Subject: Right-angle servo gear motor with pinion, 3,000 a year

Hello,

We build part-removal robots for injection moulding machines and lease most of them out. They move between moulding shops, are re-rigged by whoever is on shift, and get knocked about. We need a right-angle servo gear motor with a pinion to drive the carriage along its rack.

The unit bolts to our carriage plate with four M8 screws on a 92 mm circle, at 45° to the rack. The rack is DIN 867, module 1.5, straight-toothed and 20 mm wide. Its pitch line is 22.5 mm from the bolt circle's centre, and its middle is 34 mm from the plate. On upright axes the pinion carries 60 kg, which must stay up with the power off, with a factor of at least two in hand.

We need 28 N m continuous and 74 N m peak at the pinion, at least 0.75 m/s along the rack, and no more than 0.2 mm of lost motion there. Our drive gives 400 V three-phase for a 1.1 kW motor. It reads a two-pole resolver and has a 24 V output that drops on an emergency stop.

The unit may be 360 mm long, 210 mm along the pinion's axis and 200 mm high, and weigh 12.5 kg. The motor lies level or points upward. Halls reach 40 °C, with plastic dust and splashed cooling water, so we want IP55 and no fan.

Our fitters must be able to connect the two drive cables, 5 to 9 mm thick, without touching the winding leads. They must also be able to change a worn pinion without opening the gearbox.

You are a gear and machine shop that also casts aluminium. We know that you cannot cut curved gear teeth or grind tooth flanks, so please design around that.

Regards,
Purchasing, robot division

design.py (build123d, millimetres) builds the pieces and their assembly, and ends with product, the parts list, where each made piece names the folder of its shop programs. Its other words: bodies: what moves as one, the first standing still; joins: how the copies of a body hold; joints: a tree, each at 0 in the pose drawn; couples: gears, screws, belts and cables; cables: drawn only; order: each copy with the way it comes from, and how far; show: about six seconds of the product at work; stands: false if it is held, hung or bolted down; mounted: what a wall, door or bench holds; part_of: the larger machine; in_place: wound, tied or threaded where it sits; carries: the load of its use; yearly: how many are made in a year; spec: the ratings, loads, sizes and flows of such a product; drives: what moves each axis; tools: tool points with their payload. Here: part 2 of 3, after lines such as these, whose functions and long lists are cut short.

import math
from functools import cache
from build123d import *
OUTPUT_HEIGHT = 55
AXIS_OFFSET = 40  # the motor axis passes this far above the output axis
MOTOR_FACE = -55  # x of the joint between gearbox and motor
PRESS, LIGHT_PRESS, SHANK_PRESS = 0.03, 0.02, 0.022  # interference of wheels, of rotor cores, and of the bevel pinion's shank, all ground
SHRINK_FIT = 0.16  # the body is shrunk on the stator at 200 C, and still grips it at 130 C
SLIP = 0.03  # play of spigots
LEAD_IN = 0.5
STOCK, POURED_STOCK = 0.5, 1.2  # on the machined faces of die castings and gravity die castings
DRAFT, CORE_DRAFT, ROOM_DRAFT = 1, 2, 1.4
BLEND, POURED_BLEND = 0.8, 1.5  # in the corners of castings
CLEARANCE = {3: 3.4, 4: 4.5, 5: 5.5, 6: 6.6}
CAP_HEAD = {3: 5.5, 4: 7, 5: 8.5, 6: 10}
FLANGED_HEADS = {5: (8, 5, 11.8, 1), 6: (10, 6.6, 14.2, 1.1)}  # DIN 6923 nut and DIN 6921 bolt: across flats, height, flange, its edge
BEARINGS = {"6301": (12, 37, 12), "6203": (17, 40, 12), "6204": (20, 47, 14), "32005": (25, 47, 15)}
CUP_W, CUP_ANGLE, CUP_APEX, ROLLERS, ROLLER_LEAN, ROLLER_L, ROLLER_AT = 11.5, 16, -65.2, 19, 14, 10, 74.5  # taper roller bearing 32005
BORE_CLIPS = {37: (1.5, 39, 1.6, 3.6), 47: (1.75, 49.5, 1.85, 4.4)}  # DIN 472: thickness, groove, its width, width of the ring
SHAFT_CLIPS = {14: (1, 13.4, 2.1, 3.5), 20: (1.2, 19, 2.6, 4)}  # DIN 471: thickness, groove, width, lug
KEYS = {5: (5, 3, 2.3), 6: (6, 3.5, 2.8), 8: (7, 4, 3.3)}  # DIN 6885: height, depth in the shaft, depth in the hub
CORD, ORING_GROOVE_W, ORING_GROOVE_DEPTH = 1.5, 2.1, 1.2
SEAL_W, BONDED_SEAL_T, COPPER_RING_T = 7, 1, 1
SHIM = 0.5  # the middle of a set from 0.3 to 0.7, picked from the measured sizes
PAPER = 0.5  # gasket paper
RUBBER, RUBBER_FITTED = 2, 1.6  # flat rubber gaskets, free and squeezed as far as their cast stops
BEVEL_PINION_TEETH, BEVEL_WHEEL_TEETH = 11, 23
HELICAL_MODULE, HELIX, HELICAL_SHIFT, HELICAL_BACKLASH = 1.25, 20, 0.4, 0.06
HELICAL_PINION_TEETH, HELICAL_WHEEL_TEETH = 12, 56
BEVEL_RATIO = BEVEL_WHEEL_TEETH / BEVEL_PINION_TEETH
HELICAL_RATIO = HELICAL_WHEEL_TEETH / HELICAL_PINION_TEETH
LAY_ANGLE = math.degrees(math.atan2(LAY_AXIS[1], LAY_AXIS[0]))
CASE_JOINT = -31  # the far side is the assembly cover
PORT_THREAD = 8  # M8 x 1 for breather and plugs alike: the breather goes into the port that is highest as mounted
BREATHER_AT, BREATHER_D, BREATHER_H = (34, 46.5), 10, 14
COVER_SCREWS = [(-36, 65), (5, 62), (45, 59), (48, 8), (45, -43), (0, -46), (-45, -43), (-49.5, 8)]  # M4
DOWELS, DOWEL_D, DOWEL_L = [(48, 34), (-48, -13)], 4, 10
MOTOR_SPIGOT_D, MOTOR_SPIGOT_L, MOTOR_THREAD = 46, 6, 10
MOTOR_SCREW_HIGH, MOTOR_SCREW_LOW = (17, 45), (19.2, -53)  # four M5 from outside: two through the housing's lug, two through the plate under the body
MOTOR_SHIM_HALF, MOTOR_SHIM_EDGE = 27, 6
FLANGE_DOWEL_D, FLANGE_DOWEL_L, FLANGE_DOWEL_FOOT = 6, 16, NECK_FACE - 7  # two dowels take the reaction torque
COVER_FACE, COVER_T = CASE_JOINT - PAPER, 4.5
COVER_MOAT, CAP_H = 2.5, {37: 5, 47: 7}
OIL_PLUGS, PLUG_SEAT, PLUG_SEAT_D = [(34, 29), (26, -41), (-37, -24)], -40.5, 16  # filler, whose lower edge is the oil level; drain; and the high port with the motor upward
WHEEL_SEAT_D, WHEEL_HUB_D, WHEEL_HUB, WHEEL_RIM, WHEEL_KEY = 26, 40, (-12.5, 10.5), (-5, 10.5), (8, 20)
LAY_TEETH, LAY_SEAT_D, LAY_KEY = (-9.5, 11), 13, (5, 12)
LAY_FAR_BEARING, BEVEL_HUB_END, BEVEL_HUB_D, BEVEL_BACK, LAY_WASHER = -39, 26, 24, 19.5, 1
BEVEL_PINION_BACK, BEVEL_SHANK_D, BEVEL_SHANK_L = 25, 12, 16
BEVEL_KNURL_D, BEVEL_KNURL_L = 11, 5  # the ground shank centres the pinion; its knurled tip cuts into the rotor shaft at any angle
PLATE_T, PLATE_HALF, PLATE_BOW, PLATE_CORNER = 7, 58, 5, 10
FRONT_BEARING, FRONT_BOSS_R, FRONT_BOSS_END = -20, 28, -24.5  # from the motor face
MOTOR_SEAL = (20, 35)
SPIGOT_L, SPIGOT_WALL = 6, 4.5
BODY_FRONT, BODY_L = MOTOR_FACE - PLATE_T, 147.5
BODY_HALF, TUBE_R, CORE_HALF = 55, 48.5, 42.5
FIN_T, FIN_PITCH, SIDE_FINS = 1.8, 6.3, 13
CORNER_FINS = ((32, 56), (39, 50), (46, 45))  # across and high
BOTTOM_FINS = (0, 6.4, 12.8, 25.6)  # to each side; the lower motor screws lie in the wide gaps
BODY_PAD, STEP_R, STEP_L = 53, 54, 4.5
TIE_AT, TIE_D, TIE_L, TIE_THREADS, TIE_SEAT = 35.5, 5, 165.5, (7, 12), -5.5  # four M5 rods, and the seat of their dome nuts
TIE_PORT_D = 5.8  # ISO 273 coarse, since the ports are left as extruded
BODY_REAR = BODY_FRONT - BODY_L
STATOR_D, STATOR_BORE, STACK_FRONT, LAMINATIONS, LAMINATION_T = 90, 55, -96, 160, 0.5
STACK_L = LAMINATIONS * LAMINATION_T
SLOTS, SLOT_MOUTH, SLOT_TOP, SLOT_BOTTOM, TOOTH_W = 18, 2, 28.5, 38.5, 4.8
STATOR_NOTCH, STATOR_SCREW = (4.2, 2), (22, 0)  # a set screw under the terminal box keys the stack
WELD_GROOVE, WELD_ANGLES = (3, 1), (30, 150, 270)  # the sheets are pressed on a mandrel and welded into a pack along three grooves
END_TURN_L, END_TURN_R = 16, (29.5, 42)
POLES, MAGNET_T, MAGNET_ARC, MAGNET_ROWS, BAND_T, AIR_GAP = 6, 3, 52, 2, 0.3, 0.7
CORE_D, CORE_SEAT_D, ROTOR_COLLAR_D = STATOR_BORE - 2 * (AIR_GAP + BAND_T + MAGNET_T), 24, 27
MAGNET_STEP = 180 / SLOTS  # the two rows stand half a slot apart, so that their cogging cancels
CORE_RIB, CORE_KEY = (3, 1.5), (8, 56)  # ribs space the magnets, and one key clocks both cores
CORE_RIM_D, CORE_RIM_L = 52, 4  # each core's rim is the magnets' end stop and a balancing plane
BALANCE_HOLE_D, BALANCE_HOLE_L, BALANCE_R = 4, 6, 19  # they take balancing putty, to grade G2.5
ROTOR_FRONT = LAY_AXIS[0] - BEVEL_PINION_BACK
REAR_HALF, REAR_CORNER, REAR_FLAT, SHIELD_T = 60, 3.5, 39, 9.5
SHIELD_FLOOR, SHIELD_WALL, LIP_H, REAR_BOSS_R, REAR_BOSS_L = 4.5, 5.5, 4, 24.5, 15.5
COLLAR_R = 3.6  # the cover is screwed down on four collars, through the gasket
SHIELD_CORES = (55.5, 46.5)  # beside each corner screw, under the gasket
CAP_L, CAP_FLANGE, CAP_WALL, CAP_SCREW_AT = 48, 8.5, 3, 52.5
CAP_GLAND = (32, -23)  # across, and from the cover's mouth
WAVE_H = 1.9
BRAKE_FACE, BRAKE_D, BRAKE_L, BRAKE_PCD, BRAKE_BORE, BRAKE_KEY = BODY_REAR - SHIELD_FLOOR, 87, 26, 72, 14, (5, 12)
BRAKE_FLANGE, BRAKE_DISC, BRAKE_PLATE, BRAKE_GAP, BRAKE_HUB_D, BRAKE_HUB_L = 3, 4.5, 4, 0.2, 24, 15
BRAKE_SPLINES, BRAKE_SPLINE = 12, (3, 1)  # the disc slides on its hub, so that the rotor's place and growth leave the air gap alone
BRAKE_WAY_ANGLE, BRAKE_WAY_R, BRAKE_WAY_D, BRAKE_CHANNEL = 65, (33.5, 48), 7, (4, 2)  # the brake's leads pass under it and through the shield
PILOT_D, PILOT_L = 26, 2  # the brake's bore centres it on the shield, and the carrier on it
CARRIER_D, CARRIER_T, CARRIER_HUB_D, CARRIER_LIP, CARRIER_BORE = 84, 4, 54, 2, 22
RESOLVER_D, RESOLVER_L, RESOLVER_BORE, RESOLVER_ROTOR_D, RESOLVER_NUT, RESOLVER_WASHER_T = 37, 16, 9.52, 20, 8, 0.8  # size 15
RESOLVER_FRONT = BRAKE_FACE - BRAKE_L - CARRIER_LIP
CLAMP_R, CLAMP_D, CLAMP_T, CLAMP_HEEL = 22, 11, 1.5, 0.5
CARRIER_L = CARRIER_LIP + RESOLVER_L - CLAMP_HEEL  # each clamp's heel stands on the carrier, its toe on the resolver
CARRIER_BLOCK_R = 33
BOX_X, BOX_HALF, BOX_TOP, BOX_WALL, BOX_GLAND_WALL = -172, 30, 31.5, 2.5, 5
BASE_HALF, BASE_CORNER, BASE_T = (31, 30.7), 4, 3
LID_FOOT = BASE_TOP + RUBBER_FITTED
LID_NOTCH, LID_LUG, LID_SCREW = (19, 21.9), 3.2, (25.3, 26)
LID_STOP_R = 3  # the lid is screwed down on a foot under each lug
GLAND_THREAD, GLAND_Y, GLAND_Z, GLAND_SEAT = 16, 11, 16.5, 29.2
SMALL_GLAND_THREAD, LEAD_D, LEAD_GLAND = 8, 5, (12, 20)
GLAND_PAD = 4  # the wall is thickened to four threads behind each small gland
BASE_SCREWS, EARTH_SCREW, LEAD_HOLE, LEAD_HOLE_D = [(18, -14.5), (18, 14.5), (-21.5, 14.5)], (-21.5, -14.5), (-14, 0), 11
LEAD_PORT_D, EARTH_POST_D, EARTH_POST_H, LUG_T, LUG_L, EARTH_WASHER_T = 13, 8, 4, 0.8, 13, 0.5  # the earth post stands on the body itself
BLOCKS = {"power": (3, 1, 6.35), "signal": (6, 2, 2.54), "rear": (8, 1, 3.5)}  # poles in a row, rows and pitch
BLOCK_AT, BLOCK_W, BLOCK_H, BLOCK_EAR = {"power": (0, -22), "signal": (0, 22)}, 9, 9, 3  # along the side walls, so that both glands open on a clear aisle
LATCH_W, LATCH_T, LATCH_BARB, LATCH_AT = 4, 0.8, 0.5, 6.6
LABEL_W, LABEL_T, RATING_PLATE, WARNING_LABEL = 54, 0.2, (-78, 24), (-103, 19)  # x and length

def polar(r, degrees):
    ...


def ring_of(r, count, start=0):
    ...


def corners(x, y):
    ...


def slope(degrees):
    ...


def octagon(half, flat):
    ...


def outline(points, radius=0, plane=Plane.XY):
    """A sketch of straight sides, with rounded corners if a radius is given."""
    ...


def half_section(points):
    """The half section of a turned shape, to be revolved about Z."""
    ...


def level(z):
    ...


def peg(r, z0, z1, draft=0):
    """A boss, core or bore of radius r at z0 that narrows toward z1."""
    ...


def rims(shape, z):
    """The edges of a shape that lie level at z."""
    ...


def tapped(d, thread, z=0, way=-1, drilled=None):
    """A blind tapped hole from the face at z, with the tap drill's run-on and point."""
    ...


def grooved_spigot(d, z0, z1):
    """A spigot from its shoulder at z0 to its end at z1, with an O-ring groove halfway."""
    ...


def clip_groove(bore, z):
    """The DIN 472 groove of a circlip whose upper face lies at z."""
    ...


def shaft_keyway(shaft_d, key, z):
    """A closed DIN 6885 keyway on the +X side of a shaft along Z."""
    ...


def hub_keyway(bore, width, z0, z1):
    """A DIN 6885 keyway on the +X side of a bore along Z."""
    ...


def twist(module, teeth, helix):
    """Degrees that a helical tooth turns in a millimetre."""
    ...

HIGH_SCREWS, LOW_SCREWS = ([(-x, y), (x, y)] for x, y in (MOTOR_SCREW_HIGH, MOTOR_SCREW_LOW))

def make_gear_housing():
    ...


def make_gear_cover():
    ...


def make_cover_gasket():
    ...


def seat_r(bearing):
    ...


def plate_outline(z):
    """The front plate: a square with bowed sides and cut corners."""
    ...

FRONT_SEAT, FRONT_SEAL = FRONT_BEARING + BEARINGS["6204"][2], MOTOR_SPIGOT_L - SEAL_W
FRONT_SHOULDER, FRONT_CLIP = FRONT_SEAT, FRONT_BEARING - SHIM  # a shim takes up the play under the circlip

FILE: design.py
FRONT_BORE = [(BEARINGS["6204"][1] / 2, FRONT_BOSS_END, LEAD_IN), (BEARINGS["6204"][1] / 2, FRONT_SHOULDER), (20, FRONT_SHOULDER), (20, FRONT_SEAT + 2.5), (15.5, FRONT_SEAT + 2.5),
              (15.5, FRONT_SEAL), (MOTOR_SEAL[1] / 2, FRONT_SEAL), (MOTOR_SEAL[1] / 2, MOTOR_SPIGOT_L, LEAD_IN)]
FRONT_FIELD = 1.5 - PLATE_T  # sunk face inside the spigot


@cache
def front_shield_casting():
    bore, spigot, ring, back = BEARINGS["6204"][1] / 2, MOTOR_SPIGOT_D / 2, STATOR_D / 2, -PLATE_T - STOCK
    ring_end, nose = -PLATE_T - SPIGOT_L - STOCK, MOTOR_SPIGOT_L + STOCK
    with BuildPart() as shield:
        extrude(plate_outline(STOCK), amount=back - STOCK, taper=CORE_DRAFT)
        # relieved beside the gearbox
        for side in (-1, 1):
            with BuildSketch(level(STOCK)):
                with Locations((side * 49, 0)):
                    RectangleRounded(16, 60, 4)
            extrude(amount=-3, taper=10, mode=Mode.SUBTRACT)
        with BuildSketch(level(STOCK)):
            with Locations((0, 47)):
                RectangleRounded(20, 20, 4)
        extrude(amount=-3, taper=10, mode=Mode.SUBTRACT)
        revolve(half_section([(0, 0), (ring + 0.6, back + 1), (ring + 0.3, ring_end), (0, ring_end)]), Axis.Z)
        add(peg(ring - SPIGOT_WALL + 0.3, ring_end, FRONT_FIELD, 3.5), mode=Mode.SUBTRACT)
        add(peg(FRONT_BOSS_R + 0.6, FRONT_FIELD + 1, FRONT_BOSS_END - STOCK, 1.5))
        fillet(rims(shield, FRONT_FIELD), BLEND)
        add(peg(spigot + 0.6, 0, nose, 2.5))
        revolve(half_section([(0, FRONT_BOSS_END - STOCK), (bore - 0.2, FRONT_BOSS_END - STOCK), (bore - 0.9, FRONT_SHOULDER - STOCK), (19.7, FRONT_SHOULDER - STOCK),
                              (19.5, FRONT_SEAT + 2), (0, FRONT_SEAT + 2)]), Axis.Z, mode=Mode.SUBTRACT)
        add(peg(MOTOR_SEAL[1] / 2 - 0.3, nose, FRONT_SEAL + STOCK, 4), mode=Mode.SUBTRACT)
    return shield.part


FRONT_GEAR_SIDE = [*grooved_spigot(MOTOR_SPIGOT_D, 0, MOTOR_SPIGOT_L)[::-1], (80, 0)]
FRONT_MOTOR_SIDE = [(80, -PLATE_T), *grooved_spigot(STATOR_D, -PLATE_T, -PLATE_T - SPIGOT_L), (FRONT_BOSS_R + 2, -PLATE_T - SPIGOT_L), (FRONT_BOSS_R + 2, FRONT_BOSS_END)]


def make_front_shield():
    with BuildPart() as shield:
        add(front_shield_casting())
        revolve(half_section([*FRONT_BORE, *FRONT_GEAR_SIDE, *FRONT_MOTOR_SIDE]), Axis.Z, mode=Mode.INTERSECT)
        add(clip_groove(BEARINGS["6204"][1], FRONT_CLIP), mode=Mode.SUBTRACT)
        for places, d in ((LOW_SCREWS, CLEARANCE[5]), (HIGH_SCREWS, 5), (corners(TIE_AT, TIE_AT), TIE_D)):
            with Locations(*places):
                add(peg(d / 2, 1, -PLATE_T), mode=Mode.SUBTRACT)
    return shield.part


MOTOR_SHIM_HOLES = [([(0, 0)], MOTOR_SPIGOT_D + 0.5), (HIGH_SCREWS + LOW_SCREWS, CLEARANCE[5])]
MOTOR_SHIM_SPAN, MOTOR_SHIM_CORNER = (MOTOR_SCREW_LOW[1] - MOTOR_SHIM_EDGE, MOTOR_SCREW_HIGH[1] + MOTOR_SHIM_EDGE), 6


def make_motor_shim():
    low, high = MOTOR_SHIM_SPAN
    with BuildPart() as shim:
        with BuildSketch():
            with Locations((0, (low + high) / 2)):
                RectangleRounded(2 * MOTOR_SHIM_HALF, high - low, MOTOR_SHIM_CORNER)
            for places, d in MOTOR_SHIM_HOLES:
                with Locations(*places):
                    Circle(d / 2, mode=Mode.SUBTRACT)
        extrude(amount=SHIM)
    return shim.part


EXTRUDED_BORE = STATOR_D - 1.2


@cache
def body_section():
    """The extruded profile: a tube with four corner ports, fins on three sides and a flat pad on top."""
    with BuildSketch() as section:
        Circle(TUBE_R)
        RectangleRounded(2 * CORE_HALF, 2 * CORE_HALF, CORE_HALF - TIE_AT)
        Rectangle(2 * CORNER_FINS[0][0], BODY_PAD, align=(Align.CENTER, Align.MIN))
        with GridLocations(0, FIN_PITCH, 1, SIDE_FINS):
            SlotOverall(2 * BODY_HALF, FIN_T)
        foot = FIN_PITCH * (SIDE_FINS - 1) / 2
        for across, high in CORNER_FINS:
            with Locations(*corners(across, (high + foot - FIN_T / 4) / 2)):
                SlotOverall(high - foot + FIN_T / 4, FIN_T, rotation=90)
        with Locations(*[(across, -CORNER_FINS[0][1] / 2) for across in sorted({side * fin for fin in BOTTOM_FINS for side in (-1, 1)})]):
            SlotOverall(CORNER_FINS[0][1], FIN_T, rotation=90)
        Circle(EXTRUDED_BORE / 2, mode=Mode.SUBTRACT)
        with Locations(*corners(TIE_AT, TIE_AT)):
            Circle(TIE_PORT_D / 2, mode=Mode.SUBTRACT)
    return section.sketch


STACK_STOP = STACK_FRONT - STACK_L - BODY_FRONT  # the shoulder in the body's bore
BOX_ON_BODY = Plane((0, BODY_PAD, BOX_X - BODY_FRONT), x_dir=(0, 0, 1), z_dir=(0, 1, 0))
LID_THREAD, BASE_THREAD = 9, 7.1
BASE_DRILLED = 8.2  # for a bottoming tap, so that the drill's point stays 1 clear of the stator's seat


def make_finned_body():
    r, register = STATOR_D / 2, SPIGOT_L + 1 - BODY_L
    with BuildPart() as body:
        extrude(body_section(), amount=-BODY_L)
        revolve(half_section([(0, 0), (r + 0.8, 0), (r, -0.8), (r, STACK_STOP), (0, STACK_STOP)]), Axis.Z, mode=Mode.SUBTRACT)
        revolve(half_section([(0, -BODY_L), (r + 0.8, -BODY_L), (r, 0.8 - BODY_L), (r, register), (0, register)]), Axis.Z, mode=Mode.SUBTRACT)
        revolve(half_section([(STEP_R, -BODY_L), (80, -BODY_L), (80, STEP_L - BODY_L), (STEP_R, STEP_L - BODY_L)]), Axis.Z, mode=Mode.SUBTRACT)
        with BuildPart(mode=Mode.PRIVATE) as holes:
            with Locations(*corners(*LID_SCREW)):
                add(tapped(3, LID_THREAD))
            with Locations(*BASE_SCREWS, EARTH_SCREW):
                add(tapped(4, BASE_THREAD, drilled=BASE_DRILLED))
            with Locations(LEAD_HOLE):
                add(peg(LEAD_PORT_D / 2, 0, -12))
            with Locations(STATOR_SCREW):
                add(peg(2, 0, -12))
        add(BOX_ON_BODY.location * holes.part, mode=Mode.SUBTRACT)
    return body.part


def make_tie_rod():
    with BuildPart() as rod:
        revolve(half_section([(0, 0), (TIE_D / 2, 0, LEAD_IN), (TIE_D / 2, TIE_L, LEAD_IN), (0, TIE_L)]), Axis.Z)
    return rod.part


def slot_outline(liner=0):
    """The stator slot on +X, between teeth of even width."""
    side = lambda x: x * slope(180 / SLOTS) - (TOOTH_W / 2 + liner) / math.cos(math.pi / SLOTS)
    top, bottom = SLOT_TOP + liner, SLOT_BOTTOM - liner
    return [(top, side(top)), (bottom, side(bottom)), (bottom, -side(bottom)), (top, -side(top))]


def slot_sketch():
    with BuildSketch() as slot:
        add(outline(slot_outline(), 1))
        with Locations((SLOT_TOP, 0)):
            Rectangle(4, SLOT_MOUTH)
    return slot.sketch


def notch_sketches():
    """The key notch on top, and the weld grooves."""
    notches = []
    for (width, deep), angle in ((STATOR_NOTCH, 90), *[(WELD_GROOVE, angle) for angle in WELD_ANGLES]):
        with BuildSketch() as notch:
            with Locations(polar(STATOR_D / 2 - deep, angle)):
                Rectangle(deep + 0.5, width, rotation=angle, align=(Align.MIN, Align.CENTER))
        notches.append(notch.sketch)
    return notches


def make_stator_lamination():
    notches = notch_sketches()
    with BuildPart() as lamination:
        with BuildSketch():
            Circle((STATOR_D + SHRINK_FIT) / 2)
            Circle(STATOR_BORE / 2, mode=Mode.SUBTRACT)
            slot = slot_sketch()
            with PolarLocations(0, SLOTS):
                add(slot, mode=Mode.SUBTRACT)
            add(notches, mode=Mode.SUBTRACT)
        extrude(amount=LAMINATION_T)
    return lamination.part


THERMISTOR_D, THERMISTOR_L = 3, 9
THERMISTOR_AT = Location((3, END_TURN_R[1] - THERMISTOR_L, -10), (-90, 0, 0))  # in the rear end turn, under the lead hole


def make_stator_winding():
    """Three phases in lined slots, with their laced end turns; z = 0 is the stack's rear face."""
    inner, outer = END_TURN_R
    with BuildPart() as winding:
        bar = outline(slot_outline(0.02), 1)
        with BuildSketch(level(-3)):
            with PolarLocations(0, SLOTS):
                add(bar)
        extrude(amount=STACK_L + 6)
        for near, far in ((-2, -END_TURN_L), (STACK_L + 2, STACK_L + END_TURN_L)):
            way = math.copysign(3, far - near)
            revolve(half_section([(inner - 1.5, near), (outer, near, 1.5), (outer, far, 3), (inner, far, 3), (inner, near + way)]), Axis.Z)
        add(THERMISTOR_AT * peg(THERMISTOR_D / 2 + 0.05, 0, THERMISTOR_L + 1), mode=Mode.SUBTRACT)
    return winding.part


def make_thermistor():
    with BuildPart() as bead:
        revolve(half_section([(0, 0), (THERMISTOR_D / 2, 0), (THERMISTOR_D / 2, THERMISTOR_L, LEAD_IN), (0, THERMISTOR_L)]), Axis.Z)
    return bead.part


# Stations of the rotor shaft, from its front end
REAR_BEARING = BODY_REAR + WAVE_H
AT_CLIP, AT_COLLAR, AT_CORE = (x - ROTOR_FRONT for x in (MOTOR_FACE + FRONT_SEAT, MOTOR_FACE + FRONT_BEARING, STACK_FRONT + CORE_RIM_L))
MAGNET_L = STACK_L / MAGNET_ROWS
CORE_L = MAGNET_L + CORE_RIM_L
AT_REAR_BEARING, AT_BRAKE, AT_RESOLVER = (x - ROTOR_FRONT for x in (REAR_BEARING + BEARINGS["6203"][2], BRAKE_FACE - BRAKE_FLANGE, RESOLVER_FRONT))
AT_NUT = AT_RESOLVER - RESOLVER_L + 2.5  # the thread runs out inside the resolver
ROTOR_END, SHANK_SEAT_L, SHANK_HOLE_L = AT_NUT - 8.5, BEVEL_SHANK_L + 0.5, BEVEL_SHANK_L + BEVEL_KNURL_L + 2
ROTOR_FRONT_HALF = [(seat_r("6204"), 0, 0.8), (seat_r("6204"), AT_COLLAR), (ROTOR_COLLAR_D / 2, AT_COLLAR, 0.3)]
ROTOR_REAR_HALF = [(ROTOR_COLLAR_D / 2, AT_CORE, 0.3), ((CORE_SEAT_D + LIGHT_PRESS) / 2, AT_CORE), ((CORE_SEAT_D + LIGHT_PRESS) / 2, AT_CORE - 2 * CORE_L, LEAD_IN), (11.3, AT_CORE - 2 * CORE_L),
                   (11.3, AT_REAR_BEARING, 0.3), (seat_r("6203"), AT_REAR_BEARING), (seat_r("6203"), AT_BRAKE, 0.3), ((BRAKE_BORE - 0.02) / 2, AT_BRAKE),
                   ((BRAKE_BORE - 0.02) / 2, AT_RESOLVER, 0.3), ((RESOLVER_BORE - 0.02) / 2, AT_RESOLVER), ((RESOLVER_BORE - 0.02) / 2, AT_NUT, 0.3),
                   (RESOLVER_NUT / 2, AT_NUT), (RESOLVER_NUT / 2, ROTOR_END, 0.7)]
ROTOR_GROOVES = [(20, AT_CLIP, AT_CLIP + SHAFT_CLIPS[20][0] + 0.1), (14, AT_BRAKE - BRAKE_HUB_L - SHAFT_CLIPS[14][0] - 0.1, AT_BRAKE - BRAKE_HUB_L)]
BRAKE_KEY_AT, CORE_KEY_AT = AT_BRAKE - BRAKE_HUB_L / 2, AT_CORE - CORE_L


def make_rotor_shaft():
    with BuildPart() as shaft:
        revolve(half_section([(0, 0), *ROTOR_FRONT_HALF, *ROTOR_REAR_HALF, (0, ROTOR_END)]), Axis.Z)
        for d, z0, z1 in ROTOR_GROOVES:
            revolve(half_section([(SHAFT_CLIPS[d][1] / 2, z0), (d, z0), (d, z1), (SHAFT_CLIPS[d][1] / 2, z1)]), Axis.Z, mode=Mode.SUBTRACT)
        add(peg(BEVEL_SHANK_D / 2, 0, -SHANK_SEAT_L), mode=Mode.SUBTRACT)
        add(peg(BEVEL_KNURL_D / 2, 0, -SHANK_HOLE_L), mode=Mode.SUBTRACT)
        add(peg(BEVEL_SHANK_D / 2 + LEAD_IN, 0, -1, 45), mode=Mode.SUBTRACT)
        add(shaft_keyway(CORE_SEAT_D, CORE_KEY, CORE_KEY_AT), mode=Mode.SUBTRACT)
        add(shaft_keyway(BRAKE_BORE, BRAKE_KEY, BRAKE_KEY_AT), mode=Mode.SUBTRACT)
    return shaft.part


BALANCE_HOLES = ring_of(BALANCE_R, POLES, MAGNET_STEP / 2 + 180 / POLES)


def core_section():
    """The magnet seats lie half the step off the keyway, so that two cores set back to back are a whole step apart."""
    with BuildSketch() as section:
        Circle(CORE_D / 2)
        with PolarLocations(CORE_D / 2, POLES, MAGNET_STEP / 2 + 180 / POLES):
            RectangleRounded(2 * CORE_RIB[1], CORE_RIB[0], 0.4)
    return section.sketch


def make_rotor_core():
    """z = 0 lies in the middle of the rotor."""
    with BuildPart() as core:
        extrude(core_section(), amount=MAGNET_L)
        add(peg(CORE_RIM_D / 2, MAGNET_L, CORE_L))
        add(peg(CORE_SEAT_D / 2, 0, CORE_L), mode=Mode.SUBTRACT)
        for z, way in ((0, 1), (CORE_L, -1)):
            add(peg(CORE_SEAT_D / 2 + LEAD_IN, z, z + way, 45), mode=Mode.SUBTRACT)
        add(hub_keyway(CORE_SEAT_D, CORE_KEY[0], 0, CORE_L), mode=Mode.SUBTRACT)
        with Locations(*BALANCE_HOLES):
            add(peg(BALANCE_HOLE_D / 2, CORE_L, CORE_L - BALANCE_HOLE_L), mode=Mode.SUBTRACT)
    return core.part


def make_magnet():
    inner, outer = CORE_D / 2 + 0.03, CORE_D / 2 + MAGNET_T
    with BuildPart() as magnet:
        revolve(half_section([(inner, 0.2), (outer, 0.2), (outer, MAGNET_L - 0.2), (inner, MAGNET_L - 0.2)]), Axis.Z, MAGNET_ARC)
    return magnet.part


def ring(bore, outside, high):
    with BuildPart() as piece:
        with BuildSketch():
            Circle(outside / 2)
            Circle(bore / 2, mode=Mode.SUBTRACT)
        extrude(amount=high)
    return piece.part


def make_rotor_band():
    return ring(CORE_D + 2 * MAGNET_T, CORE_D + 2 * (MAGNET_T + BAND_T), STACK_L)


def rear_inside(inset):
    """The octagon of the rear cover, moved in by inset."""
    return octagon(REAR_HALF - inset, REAR_FLAT - inset * slope(22.5))


REAR_SQUARE = octagon(REAR_HALF, REAR_HALF - REAR_CORNER)
BRAKE_SCREWS = ring_of(BRAKE_PCD / 2, 3, 90)
REAR_SPIGOT = [(90, 0), *grooved_spigot(STATOR_D, 0, SPIGOT_L)]


@cache
def rear_shield_casting():
    """z = 0 lies on the finned body; the tray opens to the rear."""
    bore, spigot, floor = BEARINGS["6203"][1] / 2, STATOR_D / 2, -SHIELD_FLOOR - STOCK
    with BuildPart() as shield:
        extrude(outline(REAR_SQUARE, 1.5, level(-SHIELD_T)), amount=SHIELD_T + STOCK, taper=1.5)
        extrude(outline(rear_inside(CAP_WALL + 0.3), 4, level(-SHIELD_T)), amount=-LIP_H, taper=4)  # pilot of the cover
        extrude(outline(rear_inside(SHIELD_WALL), 4, level(-SHIELD_T - LIP_H)), amount=SHIELD_T + LIP_H - SHIELD_FLOOR + 0.5, taper=3.5, mode=Mode.SUBTRACT)
        fillet(rims(shield, 0.5 - SHIELD_FLOOR), BLEND)
        add(peg(BRAKE_D / 2 + 1, 0, floor, 10))
        with Locations(*corners(TIE_AT, TIE_AT)):
            add(peg(6.5, 0, TIE_SEAT, 10))
        add(peg(spigot + 0.6, 0, SPIGOT_L + STOCK, 2.5))
        add(peg(spigot - SPIGOT_WALL + 0.3, SPIGOT_L + STOCK, 0, 4), mode=Mode.SUBTRACT)
        add(peg(REAR_BOSS_R + 0.5, -1, REAR_BOSS_L + STOCK, CORE_DRAFT))
        fillet(rims(shield, 0), BLEND)
        with Locations(*BRAKE_SCREWS):
            add(peg(5.3, -1, SPIGOT_L - STOCK, 4))
            add(peg(1.5, floor, SPIGOT_L - 2, 1.5), mode=Mode.SUBTRACT)
        add(peg(PILOT_D / 2 + 0.7, floor, -SHIELD_FLOOR - PILOT_L, 5))
        with Locations(*corners(CAP_SCREW_AT, CAP_SCREW_AT)):
            add(peg(COLLAR_R, -SHIELD_T, -SHIELD_T - RUBBER_FITTED, 3))
            add(peg(1.5, -SHIELD_T - RUBBER_FITTED, -1, 1.5), mode=Mode.SUBTRACT)
        with Locations(*corners(*SHIELD_CORES), *corners(*SHIELD_CORES[::-1])):
            add(peg(2, -SHIELD_T, -2.5, 3), mode=Mode.SUBTRACT)
        revolve(half_section([(0, REAR_BOSS_L + STOCK), (bore - 0.2, REAR_BOSS_L + STOCK), (bore - 0.9, STOCK), (15.7, STOCK), (15.5, STOCK - 1.5), (0, STOCK - 1.5)]), Axis.Z, mode=Mode.SUBTRACT)
    return shield.part


REAR_BORE = [(BEARINGS["6203"][1] / 2, REAR_BOSS_L, LEAD_IN), (BEARINGS["6203"][1] / 2, 0), (16, 0), (16, -1.5), (10, -1.5), (10, -SHIELD_FLOOR - PILOT_L - 1)]


def make_rear_shield():
    with BuildPart() as shield:
        add(rear_shield_casting())
        revolve(half_section([*REAR_SPIGOT, (REAR_BOSS_R + 2, SPIGOT_L), (REAR_BOSS_R + 2, REAR_BOSS_L), *REAR_BORE, (10, -20), (90, -20)]), Axis.Z, mode=Mode.INTERSECT)
        with Locations((0, 0, -SHIELD_FLOOR - PILOT_L)):
            add(ring(PILOT_D - SLIP, BRAKE_D + 4, PILOT_L), mode=Mode.SUBTRACT)
        for places, d in ((corners(TIE_AT, TIE_AT), CLEARANCE[5]), (BRAKE_SCREWS, 4), (corners(CAP_SCREW_AT, CAP_SCREW_AT), 4)):
            with Locations(*places):
                add(peg(d / 2, SPIGOT_L, -SHIELD_T - RUBBER_FITTED), mode=Mode.SUBTRACT)
        with Locations(polar(BRAKE_WAY_R[0], BRAKE_WAY_ANGLE)):
            add(peg(BRAKE_WAY_D / 2, 1, -SHIELD_T), mode=Mode.SUBTRACT)
        with BuildSketch(level(BRAKE_CHANNEL[1] - SHIELD_FLOOR)):
            with Locations(polar(sum(BRAKE_WAY_R) / 2, BRAKE_WAY_ANGLE)):
                SlotCenterToCenter(BRAKE_WAY_R[1] - BRAKE_WAY_R[0], BRAKE_CHANNEL[0], rotation=BRAKE_WAY_ANGLE)
        extrude(amount=-BRAKE_CHANNEL[1] - 1, mode=Mode.SUBTRACT)
    return shield.part


def make_rear_gasket():
    with BuildPart() as gasket:
        with BuildSketch():
            add(outline(REAR_SQUARE, 1.5))
            add(outline(rear_inside(CAP_WALL + 0.2), 4), mode=Mode.SUBTRACT)
            with Locations(*corners(CAP_SCREW_AT, CAP_SCREW_AT)):
                Circle(COLLAR_R + 0.3, mode=Mode.SUBTRACT)
        extrude(amount=RUBBER)
    return gasket.part


CAP_SCREW_SEAT, CAP_GLAND_SEAT = -4.2, REAR_HALF - 0.7
CAP_TOP = Plane((CAP_GLAND[0], CAP_GLAND_SEAT, CAP_GLAND[1]), x_dir=(0, 0, 1), z_dir=(0, 1, 0))


@cache
def rear_cover_casting():
    """z = 0 is the mouth."""
    with BuildPart() as cover:
        extrude(outline(rear_inside(0), 1.5), amount=-CAP_L, taper=DRAFT)
        fillet(cover.edges().group_by(Axis.Z)[0], 1.2)
        extrude(outline(REAR_SQUARE, 1.5), amount=-CAP_FLANGE, taper=DRAFT)
        with BuildPart(mode=Mode.SUBTRACT) as room:
            extrude(outline(rear_inside(CAP_WALL), 4), amount=CAP_WALL - CAP_L, taper=ROOM_DRAFT)
            fillet(room.edges().group_by(Axis.Z)[0], 1.2)
        with BuildSketch(level(CAP_WALL - CAP_L - 0.5)):
            with Locations((CAP_GLAND[0], CAP_GLAND_SEAT - GLAND_PAD - 0.6)):
                RectangleRounded(SMALL_GLAND_THREAD + 5, 3.6, 0.8, align=(Align.CENTER, Align.MIN))
        extrude(amount=CAP_L - CAP_WALL + CAP_GLAND[1] + 7, taper=ROOM_DRAFT)
        with Locations(*corners(CAP_SCREW_AT, CAP_SCREW_AT)):
            add(peg(4.2, -CAP_FLANGE, CAP_SCREW_SEAT, 5), mode=Mode.SUBTRACT)
    return cover.part


def make_rear_cover():
    with BuildPart() as cover:
        add(rear_cover_casting())
        with Locations(*corners(CAP_SCREW_AT, CAP_SCREW_AT)):
            add(peg(CLEARANCE[4] / 2, 0, -CAP_FLANGE), mode=Mode.SUBTRACT)
        add(CAP_TOP.location * peg(SMALL_GLAND_THREAD / 2, 1, -5), mode=Mode.SUBTRACT)
        add(CAP_TOP.location * peg(6, 0, 2), mode=Mode.SUBTRACT)
    return cover.part


CARRIER = [(CARRIER_BORE / 2, -PILOT_L), ((PILOT_D - SLIP) / 2, -PILOT_L, 0.3), ((PILOT_D - SLIP) / 2, 0), (CARRIER_D / 2, 0, LEAD_IN), (CARRIER_D / 2, CARRIER_T, LEAD_IN),
           (CARRIER_HUB_D / 2, CARRIER_T), (CARRIER_HUB_D / 2, CARRIER_L, 0.3), ((RESOLVER_D + SLIP) / 2, CARRIER_L, 0.3), ((RESOLVER_D + SLIP) / 2, CARRIER_LIP),
           (CARRIER_BORE / 2, CARRIER_LIP)]
CLAMP_ANGLES, CLAMP_THREAD = (90, 210, 330), 7.5
CLAMP_SCREWS = [polar(CLAMP_R, angle) for angle in CLAMP_ANGLES]


def block_half(kind):
    """Half the length of a terminal block."""
    poles, _, pitch = BLOCKS[kind]
    return poles * pitch / 2


def block_span(kind):
    """Half the distance between the two screws of a terminal block."""
    return block_half(kind) + 3


CARRIER_SCREWS = ring_of(BRAKE_PCD / 2, 3, 270)  # the carrier's z points to the rear, and its y down
CARRIER_BLOCK = Location((0, 0, CARRIER_T), (0, 0, 240)) * Pos(0, CARRIER_BLOCK_R)
CARRIER_BLOCK_SCREWS = [tuple((CARRIER_BLOCK * Pos(side * block_span("rear"), 0)).position)[:2] for side in (-1, 1)]


def make_resolver_carrier():
    with BuildPart() as carrier:
        revolve(half_section(CARRIER), Axis.Z)
        for places, d in ((CARRIER_SCREWS, CLEARANCE[4]), (CARRIER_BLOCK_SCREWS, 3)):
            with Locations(*places):
                add(peg(d / 2, 0, CARRIER_T), mode=Mode.SUBTRACT)
        with Locations(*CLAMP_SCREWS):
            add(tapped(3, CLAMP_THREAD, CARRIER_L), mode=Mode.SUBTRACT)
    return carrier.part


# ---------------------------------------------------------------- terminal box

BLOCK_SCREWS = [(x + side * block_span(kind), y) for kind, (x, y) in BLOCK_AT.items() for side in (-1, 1)]
BASE_HOLES = [(corners(*LID_SCREW), CLEARANCE[3]), (BASE_SCREWS, CLEARANCE[4]), ([EARTH_SCREW], EARTH_POST_D + 0.5), ([LEAD_HOLE], LEAD_HOLE_D)]


def base_sketch(holes):
    with BuildSketch() as base:
        RectangleRounded(2 * BASE_HALF[0], 2 * BASE_HALF[1], BASE_CORNER)
        for places, d in holes:
            with Locations(*places):
                Circle(d / 2, mode=Mode.SUBTRACT)
    return base.sketch


def make_terminal_base():
    with BuildPart() as base:
        extrude(base_sketch([*BASE_HOLES, (BLOCK_SCREWS, 3)]), amount=BASE_T)
    return base.part


def make_base_gasket():
    with BuildPart() as gasket:
        extrude(base_sketch([*BASE_HOLES, ([LEAD_HOLE], LEAD_PORT_D), (BLOCK_SCREWS, CLEARANCE[3])]), amount=PAPER)
    return gasket.part


def lid_outline(side, front):
    """The lid from above, with a notch for the screw at each corner; side and front move its walls in."""
    x, y, half = LID_NOTCH[0] - side, LID_NOTCH[1] - side, BOX_HALF - side
    upper = [(BOX_HALF - front, y), (x, y), (x, half), (-x, half), (-x, y), (-half, y)]
    return [*upper, *[(a, -b) for a, b in upper[::-1]]]

def make_lid_gasket():
    """It lies between the lid's four feet."""
    with BuildPart() as gasket:
        with BuildSketch():
            Rectangle(2 * BASE_HALF[0], 2 * (LID_SCREW[1] - LID_STOP_R - 0.3))
            Rectangle(2 * (LID_SCREW[0] - LID_STOP_R - 0.3), 2 * BASE_HALF[1])
            add(outline(lid_outline(BOX_WALL + 0.3, BOX_WALL + 0.3), 1), mode=Mode.SUBTRACT)
        extrude(amount=RUBBER)
    return gasket.part


LID_H = BOX_TOP - LID_FOOT
LID_FRONT = [Plane((GLAND_SEAT, y, GLAND_Z - LID_FOOT), x_dir=(0, 1, 0), z_dir=(1, 0, 0)) for y in (-GLAND_Y, GLAND_Y)]
LID_REAR = Plane((-GLAND_SEAT - 0.2, LEAD_GLAND[0], LEAD_GLAND[1] - LID_FOOT), x_dir=(0, 1, 0), z_dir=(-1, 0, 0))


@cache
def terminal_lid_casting():
    with BuildPart() as lid:
        extrude(outline(lid_outline(0, 0), 2.2), amount=LID_H, taper=1.2)
        fillet(lid.edges().group_by(Axis.Z)[-1], 1.4)
        extrude(outline(corners(BOX_HALF, BOX_HALF), 3.5), amount=LID_LUG, taper=1.2)
        extrude(outline(lid_outline(BOX_WALL, BOX_GLAND_WALL), 1.5), amount=LID_H - BOX_WALL, taper=CORE_DRAFT, mode=Mode.SUBTRACT)
        fillet(rims(lid, LID_H - BOX_WALL), 0.5)
        with BuildSketch(level(LID_H - BOX_WALL + 0.5)):
            with Locations((LID_REAR.origin.X + GLAND_PAD + 0.2, LEAD_GLAND[0] + 1)):
                RectangleRounded(3.4, SMALL_GLAND_THREAD + 7, 0.8, align=(Align.MAX, Align.CENTER))
        extrude(amount=LEAD_GLAND[1] - 6 - BOX_TOP + BOX_WALL - 0.5, taper=CORE_DRAFT)
        with Locations(*corners(*LID_SCREW)):
            add(peg(LID_STOP_R, 0, -RUBBER_FITTED, 3))
    return lid.part


SUNK_HEAD = 6.3  # ISO 7046, M3


def make_terminal_lid():
    with BuildPart() as lid:
        add(terminal_lid_casting())
        with Locations(*corners(*LID_SCREW)):
            add(peg(CLEARANCE[3] / 2, -RUBBER_FITTED, LID_LUG), mode=Mode.SUBTRACT)
            add(peg(SUNK_HEAD / 2, LID_LUG, LID_LUG - 2, 45), mode=Mode.SUBTRACT)
        for seat, thread, spot in ((LID_FRONT[0], GLAND_THREAD, 20), (LID_FRONT[1], GLAND_THREAD, 20), (LID_REAR, SMALL_GLAND_THREAD, 12)):
            add(seat.location * peg(thread / 2, 1, -BOX_GLAND_WALL - 1), mode=Mode.SUBTRACT)
            add(seat.location * peg(spot / 2, 0, 2), mode=Mode.SUBTRACT)
    return lid.part


def foil(length):
    with BuildPart() as label:
        with BuildSketch():
            RectangleRounded(length, LABEL_W, 1.5)
        extrude(amount=LABEL_T)
    return label.part


def make_rating_plate():
    return foil(RATING_PLATE[1])


def make_warning_label():
    return foil(WARNING_LABEL[1])


# ---------------------------------------------------------------- standard parts


def race_r(name):
    bore, outside, _ = BEARINGS[name]
    return (bore + 0.32 * (outside - bore)) / 2


def race(name, play=0):
    """The inner ring's outside, with the groove that the balls run in."""
    r, width = race_r(name) + play, BEARINGS[name][2]
    return [(r, 0.35 * width), (r - 0.6, 0.42 * width), (r - 0.6, 0.58 * width), (r, 0.65 * width)]


def make_inner_ring(name):
    bore, _, width = BEARINGS[name]
    with BuildPart() as inner:
        revolve(half_section([(bore / 2, 0, LEAD_IN), (race_r(name), 0), *race(name), (race_r(name), width), (bore / 2, width, LEAD_IN)]), Axis.Z)
    return inner.part


def make_outer_ring(name):
    """The outer ring with the balls and the seals, which lie back from the faces."""
    _, outside, width = BEARINGS[name]
    r, land, lip = outside / 2, outside / 2 - 0.6 * (outside / 2 - race_r(name)), race_r(name) + 0.02
    with BuildPart() as outer:
        revolve(half_section([(lip, 0.4), (land, 0.4), (land, 0), (r, 0, LEAD_IN), (r, width, LEAD_IN), (land, width), (land, width - 0.4), (lip, width - 0.4),
                              *race(name, 0.02)[::-1]]), Axis.Z)
    return outer.part


def make_cup():
    """The outer ring of the taper roller bearing, with its back on z = 0."""
    r, raceway = BEARINGS["32005"][1] / 2, lambda z: (z - CUP_APEX) * slope(CUP_ANGLE) + 0.04
    with BuildPart() as cup:
        revolve(half_section([(raceway(0), 0), (r, 0, 0.6), (r, CUP_W, 0.3), (raceway(CUP_W), CUP_W)]), Axis.Z)
    return cup.part


def make_cone():
    """Its inner ring with rollers and cage."""
    (bore, _, width), taper = BEARINGS["32005"], CUP_ANGLE - ROLLER_LEAN
    raceway, cage = lambda z: (z - CUP_APEX) * slope(ROLLER_LEAN - taper) + 0.05, lambda z: (z - CUP_APEX) * slope(ROLLER_LEAN) + 0.5
    low, high = 0.13 * width, 0.81 * width
    roller = peg((ROLLER_AT + ROLLER_L / 2) * slope(taper), ROLLER_AT + ROLLER_L / 2, ROLLER_AT - ROLLER_L / 2, taper)
    with BuildPart() as cone:
        revolve(half_section([(bore / 2, 0, 0.3), (raceway(low) + 0.6, 0), (raceway(low) + 0.6, low), (raceway(low), low), (raceway(high), high),
                              (raceway(high) + 1.8, high), (raceway(high) + 1.8, width), (bore / 2, width, 0.6)]), Axis.Z)
        revolve(half_section([(cage(low - 1), low - 1), (cage(low - 1) + 0.6, low - 1), (cage(high + 1) + 0.6, high + 1), (cage(high + 1), high + 1)]), Axis.Z)
        with PolarLocations(0, ROLLERS):
            add(Pos(0, 0, CUP_APEX) * Rot(0, ROLLER_LEAN, 0) * roller)
    return cone.part


def hexagon(across_flats, z):
    with BuildSketch(level(z)) as sketch:
        RegularPolygon(across_flats / 2, 6, major_radius=False)
    return sketch.sketch


def make_cap_screw(d, length):
    """ISO 4762."""
    with BuildPart() as screw:
        revolve(half_section([(0, -length), (d / 2, -length, 0.12 * d), (d / 2, 0), (CAP_HEAD[d] / 2, 0), (CAP_HEAD[d] / 2, d, 0.1 * d), (0, d)]), Axis.Z)
        extrude(hexagon({3: 2.5, 4: 3, 5: 4, 6: 5}[d], d), amount=-0.55 * d, mode=Mode.SUBTRACT)
    return screw.part


def make_sunk_screw(length):
    """ISO 7046, M3, with a cross recess."""
    with BuildPart() as screw:
        revolve(half_section([(0, -length), (1.5, -length, 0.3), (1.5, -1.65), (2.75, -0.4), (2.75, 0), (0, 0)]), Axis.Z)
        for plane in (Plane.XZ, Plane.YZ):
            extrude(outline([(-1.6, 0), (-0.5, -1.8), (0.5, -1.8), (1.6, 0)], plane=plane), amount=0.35, both=True, mode=Mode.SUBTRACT)
    return screw.part


def make_set_screw(length):
    """ISO 4026, M4."""
    with BuildPart() as screw:
        revolve(half_section([(0, -length), (2, -length, 0.6), (2, 0, 0.3), (0, 0)]), Axis.Z)
        extrude(hexagon(2, 0), amount=-2.5, mode=Mode.SUBTRACT)
    return screw.part


def make_nut(d, across_flats, high):
    """ISO 4032 and ISO 4035."""
    corner, bevel = 0.58 * across_flats, 0.07 * across_flats
    with BuildPart() as nut:
        extrude(hexagon(across_flats, 0), amount=high)
        revolve(half_section([(d / 2, 0), (corner, 0, bevel), (corner, high, bevel), (d / 2, high)]), Axis.Z, mode=Mode.INTERSECT)
    return nut.part


def flanged_head(d):
    """A hexagon on a smooth flange, which covers the whole steel ring of a bonded seal."""
    across_flats, high, flange, edge = FLANGED_HEADS[d]
    with BuildPart() as head:
        add(make_nut(d, across_flats, high))
        revolve(half_section([(d / 2, 0), (flange / 2, 0), (flange / 2, edge), (d / 2, edge + (flange - d) / 2 * slope(20))]), Axis.Z)
    return head.part


def make_flange_bolt(d, length):
    """DIN 6921."""
    high = FLANGED_HEADS[d][1]
    with BuildPart() as bolt:
        add(flanged_head(d))
        revolve(half_section([(0, -length), (d / 2, -length, 0.12 * d), (d / 2, high), (0, high)]), Axis.Z)
    return bolt.part


def make_dome_nut():
    """M5, with the dome of DIN 1587 on the flange of DIN 6923."""
    with BuildPart() as nut:
        add(flanged_head(TIE_D))
        with BuildSketch(Plane.XZ):
            with BuildLine():
                Polyline((0, 10), (0, 6), (TIE_D / 2, 6), (TIE_D / 2, 4), (3.8, 4), (3.8, 6.2))
                RadiusArc((3.8, 6.2), (0, 10), -3.8)
            make_face()
        revolve(axis=Axis.Z)
    return nut.part


def make_dowel(d, length):
    """ISO 2338."""
    with BuildPart() as dowel:
        revolve(half_section([(0, 0), (d / 2, 0, 0.1 * d), (d / 2, length, 0.1 * d), (0, length)]), Axis.Z)
    return dowel.part


def make_key(width, length):
    """DIN 6885 A, lying along X."""
    with BuildPart() as key:
        with BuildSketch():
            SlotOverall(length, width)
        extrude(amount=KEYS[width][0])
    return key.part


def make_bore_circlip(bore):
    thick, groove, _, width = BORE_CLIPS[bore]
    with BuildPart() as clip:
        with BuildSketch():
            Circle(groove / 2)
            with Locations((0, -0.2 * width)):
                Circle(groove / 2 - 0.8 * width, mode=Mode.SUBTRACT)
            with PolarLocations(groove / 2 - 0.74 * width, 2, 253, 68):
                Circle(0.6 * width)
                Circle(1.25, mode=Mode.SUBTRACT)
            Rectangle(0.155 * bore, groove, align=(Align.CENTER, Align.MAX), mode=Mode.SUBTRACT)
        extrude(amount=thick)
    return clip.part


def make_shaft_circlip(d):
    thick, groove, width, lug = SHAFT_CLIPS[d]
    with BuildPart() as clip:
        with BuildSketch():
            with Locations((0, 0.2 * width)):
                Circle(groove / 2 + 0.8 * width)
            with PolarLocations(groove / 2 + lug / 2, 2, 250, 80):
                Circle(lug / 2)
                Circle(lug / 4, mode=Mode.SUBTRACT)
            Circle(groove / 2, mode=Mode.SUBTRACT)
            Rectangle(0.17 * d, 2 * d, align=(Align.CENTER, Align.MAX), mode=Mode.SUBTRACT)
        extrude(amount=thick)
    return clip.part


def make_shaft_seal(shaft, outside):
    """Type AS, with a dust lip, as fitted; the air side lies on z = 0."""
    r, h, w = shaft / 2, (outside - shaft) / 2, SEAL_W
    case = [(0.93, 0), (1, 0.1), (1, 0.9), (0.93, 1), (0.76, 1), (0.72, 0.95), (0.72, 0.28)]
    lips = [(0.3, 0.28), (0.25, 0.42), (0.4, 0.6), (0.4, 0.85), (0.23, 0.95), (0, 0.74), (0, 0.7), (0.2, 0.28), (0, 0.1), (0, 0.04), (0.22, 0)]
    with BuildPart() as seal:
        revolve(half_section([*[(r + a * h, b * w) for a, b in case], *[(r + a * min(w, 1.4 * h), b * w) for a, b in lips]]), Axis.Z)
    return seal.part


def make_blind_cap(bore):
    r, high = bore / 2, CAP_H[bore]
    with BuildPart() as cap:
        revolve(half_section([(0, 0), (r, 0, LEAD_IN), (r, high, LEAD_IN), (r - 1.8, high), (r - 1.8, 1.8), (0, 1.8)]), Axis.Z)
    return cap.part


def make_o_ring(bore):
    """As stretched on a spigot for that bore; groove and bore squeeze it by a fifth."""
    with BuildPart() as o_ring:
        Torus(bore / 2 - CORD / 2 + 0.15, CORD / 2)
    return o_ring.part


def make_wave_washer():
    thick = 0.5
    wave = lambda r: Edge.make_spline([(*polar(r, a), (WAVE_H - thick) / 2 * (1 + math.cos(math.radians(3 * a)))) for a in range(0, 360, 10)], periodic=True)
    with BuildPart() as washer:
        extrude(Face.make_surface_from_curves(wave(16.6), wave(19.8)), amount=thick, dir=(0, 0, 1))
    return washer.part


def make_oil_plug():
    """DIN 908, M8 x 1."""
    with BuildPart() as plug:
        revolve(half_section([(0, -8), (PORT_THREAD / 2, -8, 0.6), (PORT_THREAD / 2, 0), (6, 0), (6, 3, 0.3), (0, 3)]), Axis.Z)
        extrude(hexagon(4, 3), amount=-4, mode=Mode.SUBTRACT)
    return plug.part


def make_breather():
    with BuildPart() as breather:
        revolve(half_section([(1, -8), (PORT_THREAD / 2, -8, 0.6), (PORT_THREAD / 2, 0), (BREATHER_D / 2 - 0.5, 0), (BREATHER_D / 2 - 0.5, 4), (BREATHER_D / 2, 4),
                              (BREATHER_D / 2, BREATHER_H, LEAD_IN), (0, BREATHER_H), (0, 5), (1, 5)]), Axis.Z)
        extrude(hexagon(BREATHER_D, 0), amount=3)
        add(peg(1, -8, 5), mode=Mode.SUBTRACT)
    return breather.part


def make_cable_gland():
    """M16 x 1.5, with its dome nut backed off the thread."""
    crests = [point for k in range(4) for point in ((6.9, 2.4 + 1.5 * k), (7.8, 3 + 1.5 * k), (7.8, 3.3 + 1.5 * k))]
    with BuildPart() as gland:
        with BuildSketch(Plane.XZ):
            with BuildLine():
                Polyline((5, 23.5), (5, -7), (GLAND_THREAD / 2 - 0.7, -7), (GLAND_THREAD / 2, -6.3), (GLAND_THREAD / 2, 0), (9.5, 0), (9.5, 2), (6.9, 2), *crests, (6.9, 8.5), (9.3, 8.5), (9.3, 18.5))
                RadiusArc((9.3, 18.5), (5, 23.5), -6)
            make_face()
        revolve(axis=Axis.Z)
        extrude(Rot(0, 0, 30) * hexagon(19, 9), amount=4.5)
        add(peg(5, 8, 14), mode=Mode.SUBTRACT)
    return gland.part


def make_gland_plug():
    """Shuts a gland until the robot's cable is fitted."""
    with BuildPart() as plug:
        revolve(half_section([(0, 9.5), (5, 9.5, LEAD_IN), (5, 23.5), (0, 23.5)]), Axis.Z)
    return plug.part


SMALL_GLAND_H, SMALL_GLAND_STUB = 7, 5


def make_small_gland():
    """M8 x 1."""
    r = SMALL_GLAND_THREAD / 2
    with BuildPart() as gland:
        revolve(half_section([(0, -SMALL_GLAND_STUB), (r, -SMALL_GLAND_STUB, 0.5), (r, 0), (4.5, 0), (4.5, SMALL_GLAND_H, 1.2), (0, SMALL_GLAND_H)]), Axis.Z)
        extrude(hexagon(10, 0), amount=2)
        extrude(hexagon(10, 3), amount=2.5)
        add(peg(LEAD_D / 2 + 0.05, -SMALL_GLAND_STUB, SMALL_GLAND_H), mode=Mode.SUBTRACT)
    return gland.part


def make_socket(kind):
    """The fixed half of a pluggable terminal block, with one corner of its well bevelled as a key and a catch at each end."""
    with BuildPart() as socket:
        Box(2 * block_half(kind), BLOCK_W, BLOCK_H, align=(Align.CENTER, Align.CENTER, Align.MIN))
        with BuildSketch():
            SlotCenterToCenter(2 * block_span(kind), 6)
            with GridLocations(2 * block_span(kind), 0, 2, 1):
                Circle(CLEARANCE[3] / 2, mode=Mode.SUBTRACT)
        extrude(amount=BLOCK_EAR)
        extrude(coded_well(kind, 0), amount=-4, mode=Mode.SUBTRACT)
        with BuildSketch(level(LATCH_AT - 0.1)):
            with GridLocations(2 * block_half(kind), 0, 2, 1):
                Rectangle(2 * LATCH_BARB + 0.2, LATCH_W + 0.4)
        extrude(amount=1.2, mode=Mode.SUBTRACT)
    return socket.part


def coded_well(kind, play):
    x, y = block_half(kind) - 1.5 - play, BLOCK_W / 2 - 1.5 - play
    return outline([(x, -y), (x, y - 2), (x - 2, y), (-x, y), (-x, -y)], plane=level(BLOCK_H))


def make_plug(kind):
    """The keyed half that takes the cable's cores, each under a screw, with a latch at each end."""
    (poles, rows, pitch), half, top = BLOCKS[kind], block_half(kind), 2 * BLOCK_H - 1
    latch = [(half, top), (half, top - 2), (half + 0.2, top - 2), (half + 0.2, LATCH_AT + 1), (half - LATCH_BARB, LATCH_AT + 1), (half + 0.2, LATCH_AT),
             (half + 0.2 + LATCH_T, LATCH_AT), (half + 0.2 + LATCH_T, top)]
    with BuildPart() as plug:
        with Locations((0, 0, BLOCK_H)):
            Box(2 * half, BLOCK_W, top - BLOCK_H, align=(Align.CENTER, Align.CENTER, Align.MIN))
        extrude(coded_well(kind, 0.05), amount=-3.8)
        for side in (-1, 1):
            extrude(outline([(side * x, z) for x, z in latch], plane=Plane.XZ), amount=LATCH_W / 2, both=True)
        with BuildSketch(level(top)):
            with GridLocations(pitch, BLOCK_W / 2, poles, rows):
                Circle(pitch / 3)
        extrude(amount=-1.5, mode=Mode.SUBTRACT)
    return plug.part


def make_lead_bush():
    """A sleeve grommet: its lip snaps under the base, and its sleeve lines the hole in the body."""
    r, lip = LEAD_HOLE_D / 2, LEAD_HOLE_D / 2 + 0.7
    with BuildPart() as bush:
        revolve(half_section([(r - 1, -12, 0.2), (r, -12, 0.4), (r, -BASE_T - 3), (lip, -BASE_T - 0.5), (lip, -BASE_T), (r, -BASE_T), (r, 0), (lip, 0), (lip, 1, 0.3), (r - 1, 1, 0.4)]), Axis.Z)
    return bush.part


def make_earth_lug():
    with BuildPart() as lug:
        with BuildSketch():
            Circle(4)
            Rectangle(LUG_L, 3.4, align=(Align.MAX, Align.CENTER))
            Circle(2.15, mode=Mode.SUBTRACT)
        extrude(amount=LUG_T)
        with Locations((2.5 - LUG_L, 0, 1.7)):
            Cylinder(1.65, 5, rotation=(0, 90, 0))
    return lug.part


BRAKE_HOLES = ring_of(BRAKE_PCD / 2, 3, 270)
BRAKE_COIL = BRAKE_FLANGE + BRAKE_DISC + BRAKE_PLATE + BRAKE_GAP


def make_brake_body():
    with BuildPart() as body:
        for z0, z1 in ((0, BRAKE_FLANGE), (BRAKE_COIL, BRAKE_L)):
            revolve(half_section([(PILOT_D / 2, z0, 0.3), (BRAKE_D / 2, z0, LEAD_IN), (BRAKE_D / 2, z1, LEAD_IN), (PILOT_D / 2, z1, 0.3)]), Axis.Z)
        with Locations(*BRAKE_HOLES):
            add(peg(4, 1, BRAKE_COIL + 1))
            add(peg(2.15, 0, BRAKE_L), mode=Mode.SUBTRACT)
    return body.part


def make_brake_plate():
    with BuildPart() as plate:
        with BuildSketch(level(BRAKE_FLANGE + BRAKE_DISC)):
            Circle(BRAKE_D / 2 - 0.5)
            Circle(PILOT_D / 2, mode=Mode.SUBTRACT)
            with Locations(*BRAKE_HOLES):
                Circle(4.1, mode=Mode.SUBTRACT)
        extrude(amount=BRAKE_PLATE)
    return plate.part


def brake_splines(play):
    with BuildSketch() as splines:
        Circle(BRAKE_HUB_D / 2 - BRAKE_SPLINE[1] + play)
        with PolarLocations(BRAKE_HUB_D / 2 - BRAKE_SPLINE[1], BRAKE_SPLINES):
            Rectangle(2 * (BRAKE_SPLINE[1] + play), BRAKE_SPLINE[0] + 2 * play)
    return splines.sketch


def make_brake_hub():
    with BuildPart() as hub:
        extrude(brake_splines(0), amount=BRAKE_HUB_L)
        add(peg(BRAKE_BORE / 2, 0, BRAKE_HUB_L), mode=Mode.SUBTRACT)
        add(peg(BRAKE_BORE / 2 + LEAD_IN, 0, 1, 45), mode=Mode.SUBTRACT)
        add(hub_keyway(BRAKE_BORE, BRAKE_KEY[0], 0, BRAKE_HUB_L), mode=Mode.SUBTRACT)
    return hub.part


def make_brake_disc():
    with BuildPart() as disc:
        add(peg(BRAKE_PCD / 2 - 5, 0, BRAKE_DISC))
        extrude(brake_splines(0.03), amount=BRAKE_DISC, mode=Mode.SUBTRACT)
    return disc.part


def make_resolver_stator():
    with BuildPart() as stator:
        revolve(half_section([(RESOLVER_ROTOR_D / 2 + 0.3, 0), (RESOLVER_D / 2, 0, LEAD_IN), (RESOLVER_D / 2, RESOLVER_L), (RESOLVER_ROTOR_D / 2 + 0.3, RESOLVER_L)]), Axis.Z)
    return stator.part


def make_resolver_rotor():
    with BuildPart() as rotor:
        revolve(half_section([(RESOLVER_BORE / 2, 0, LEAD_IN), (RESOLVER_ROTOR_D / 2, 0), (RESOLVER_ROTOR_D / 2, RESOLVER_L), (RESOLVER_BORE / 2, RESOLVER_L)]), Axis.Z)
    return rotor.part


def make_resolver_clamp():
    """A servo cleat, with its heel on +X."""
    with BuildPart() as clamp:
        with Locations((0, 0, -CLAMP_HEEL)):
            add(ring(3.2, CLAMP_D, CLAMP_T + CLAMP_HEEL))
        with Locations((2.5, 0, 0)):
            Box(CLAMP_D, 2 * CLAMP_D, 2 * CLAMP_HEEL, align=(Align.MAX, Align.CENTER, Align.MAX), mode=Mode.SUBTRACT)
    return clamp.part


# ---------------------------------------------------------------- assembly

MOTOR_HEIGHT = OUTPUT_HEIGHT + AXIS_OFFSET
GEARBOX = Plane((0, 0, OUTPUT_HEIGHT), x_dir=(1, 0, 0), z_dir=(0, -1, 0)).location
MOTOR = Plane((0, 0, MOTOR_HEIGHT), x_dir=(0, 1, 0), z_dir=(1, 0, 0)).location
BOX_FLOOR = MOTOR_HEIGHT + BODY_PAD
STACK_MIDDLE, STACK_REAR, CARRIER_FACE = STACK_FRONT - MAGNET_L, STACK_FRONT - STACK_L, BRAKE_FACE - BRAKE_L

OUTPUT_TURN = 78
LAY_TURN = (LAY_ANGLE + 180 - (OUTPUT_TURN - LAY_ANGLE) * HELICAL_RATIO - 180 / HELICAL_PINION_TEETH
            - twist(HELICAL_MODULE, HELICAL_PINION_TEETH, HELIX) * (sum(WHEEL_RIM) - sum(LAY_TEETH)) / 2)
ROTOR_TURN = (180 / BEVEL_PINION_TEETH - (LAY_TURN - 180) * BEVEL_RATIO) % (360 / BEVEL_PINION_TEETH)
MAGNET_TURNS = [ROTOR_TURN + (row - 0.5) * MAGNET_STEP + pole * 360 / POLES for row in range(MAGNET_ROWS) for pole in range(POLES)]  # to the middle of each
LUG_TURNS = (180, 212)  # on the earth post: the bond of the base, and the drive's earth core with the motor cable's screen


def in_gearbox(z=0, at=(0, 0), turn=0, flip=False):
    return GEARBOX * Pos(*at, z) * Rot(0, 0, turn) * Rot(180 * flip, 0, 0)


def in_motor(x, at=(0, 0), turn=0, flip=False):
    return MOTOR * Pos(*at, x) * Rot(0, 0, turn) * Rot(180 * flip, 0, 0)


def in_box(z, at=(0, 0)):
    return Pos(BOX_X + at[0], at[1], BOX_FLOOR + z)


def in_keyway(shaft_d, key, z):
    return Plane((shaft_d / 2 - KEYS[key[0]][1], 0, z), x_dir=(0, 0, 1), z_dir=(1, 0, 0)).location


ON_CARRIER = in_motor(CARRIER_FACE, flip=True)

if __name__ == "__main__":
    lamination, core, magnet, dowel = make_stator_lamination(), make_rotor_core(), make_magnet(), make_dowel(DOWEL_D, DOWEL_L)
    cup, cone, inner_6301, outer_6301 = make_cup(), make_cone(), make_inner_ring("6301"), make_outer_ring("6301")
    bore_circlip, bore_shim, bevel_shim, pinion_shim = make_bore_circlip(47), ring(37, 46.9, SHIM), ring(26, 36.9, SHIM), ring(12.1, 18, LAY_WASHER)
    key_5, clamp, lug, earth_washer = make_key(*LAY_KEY), make_resolver_clamp(), make_earth_lug(), ring(4.3, 8, EARTH_WASHER_T)
    gland, gland_plug, small_gland, lid_screw = make_cable_gland(), make_gland_plug(), make_small_gland(), make_sunk_screw(16)
    m3x6, m3x8, m4x10, m4x12, m4x40, m5x12, m5x16 = (make_cap_screw(*size) for size in ((3, 6), (3, 8), (4, 10), (4, 12), (4, 40), (5, 12), (5, 16)))
    tie_rod, bonded_seal, tie_nut = make_tie_rod(), ring(TIE_D, 9, BONDED_SEAL_T), make_dome_nut()
    flange_dowel, flange_seal, flange_bolt = make_dowel(FLANGE_DOWEL_D, FLANGE_DOWEL_L), ring(6, 11, BONDED_SEAL_T), make_flange_bolt(6, 25)
    oil_plug, sealing_ring = make_oil_plug(), ring(PORT_THREAD + 0.2, 11.5, COPPER_RING_T)
    assembly = Compound(children=[
        in_gearbox() * make_gear_housing(),  # Gear housing-1
        in_gearbox() * make_gear_cover(),  # Gear cover-1
        in_gearbox(COVER_FACE) * make_cover_gasket(),  # Cover gasket-1
        *[in_gearbox(CASE_JOINT - 4, at) * dowel for at in DOWELS],  # Dowel
        *[in_gearbox(COVER_FACE - COVER_T, at, flip=True) * m4x12 for at in COVER_SCREWS],  # Gear cover screw
        *[in_gearbox(PLUG_SEAT, at, flip=True) * sealing_ring for at in OIL_PLUGS],  # Sealing ring
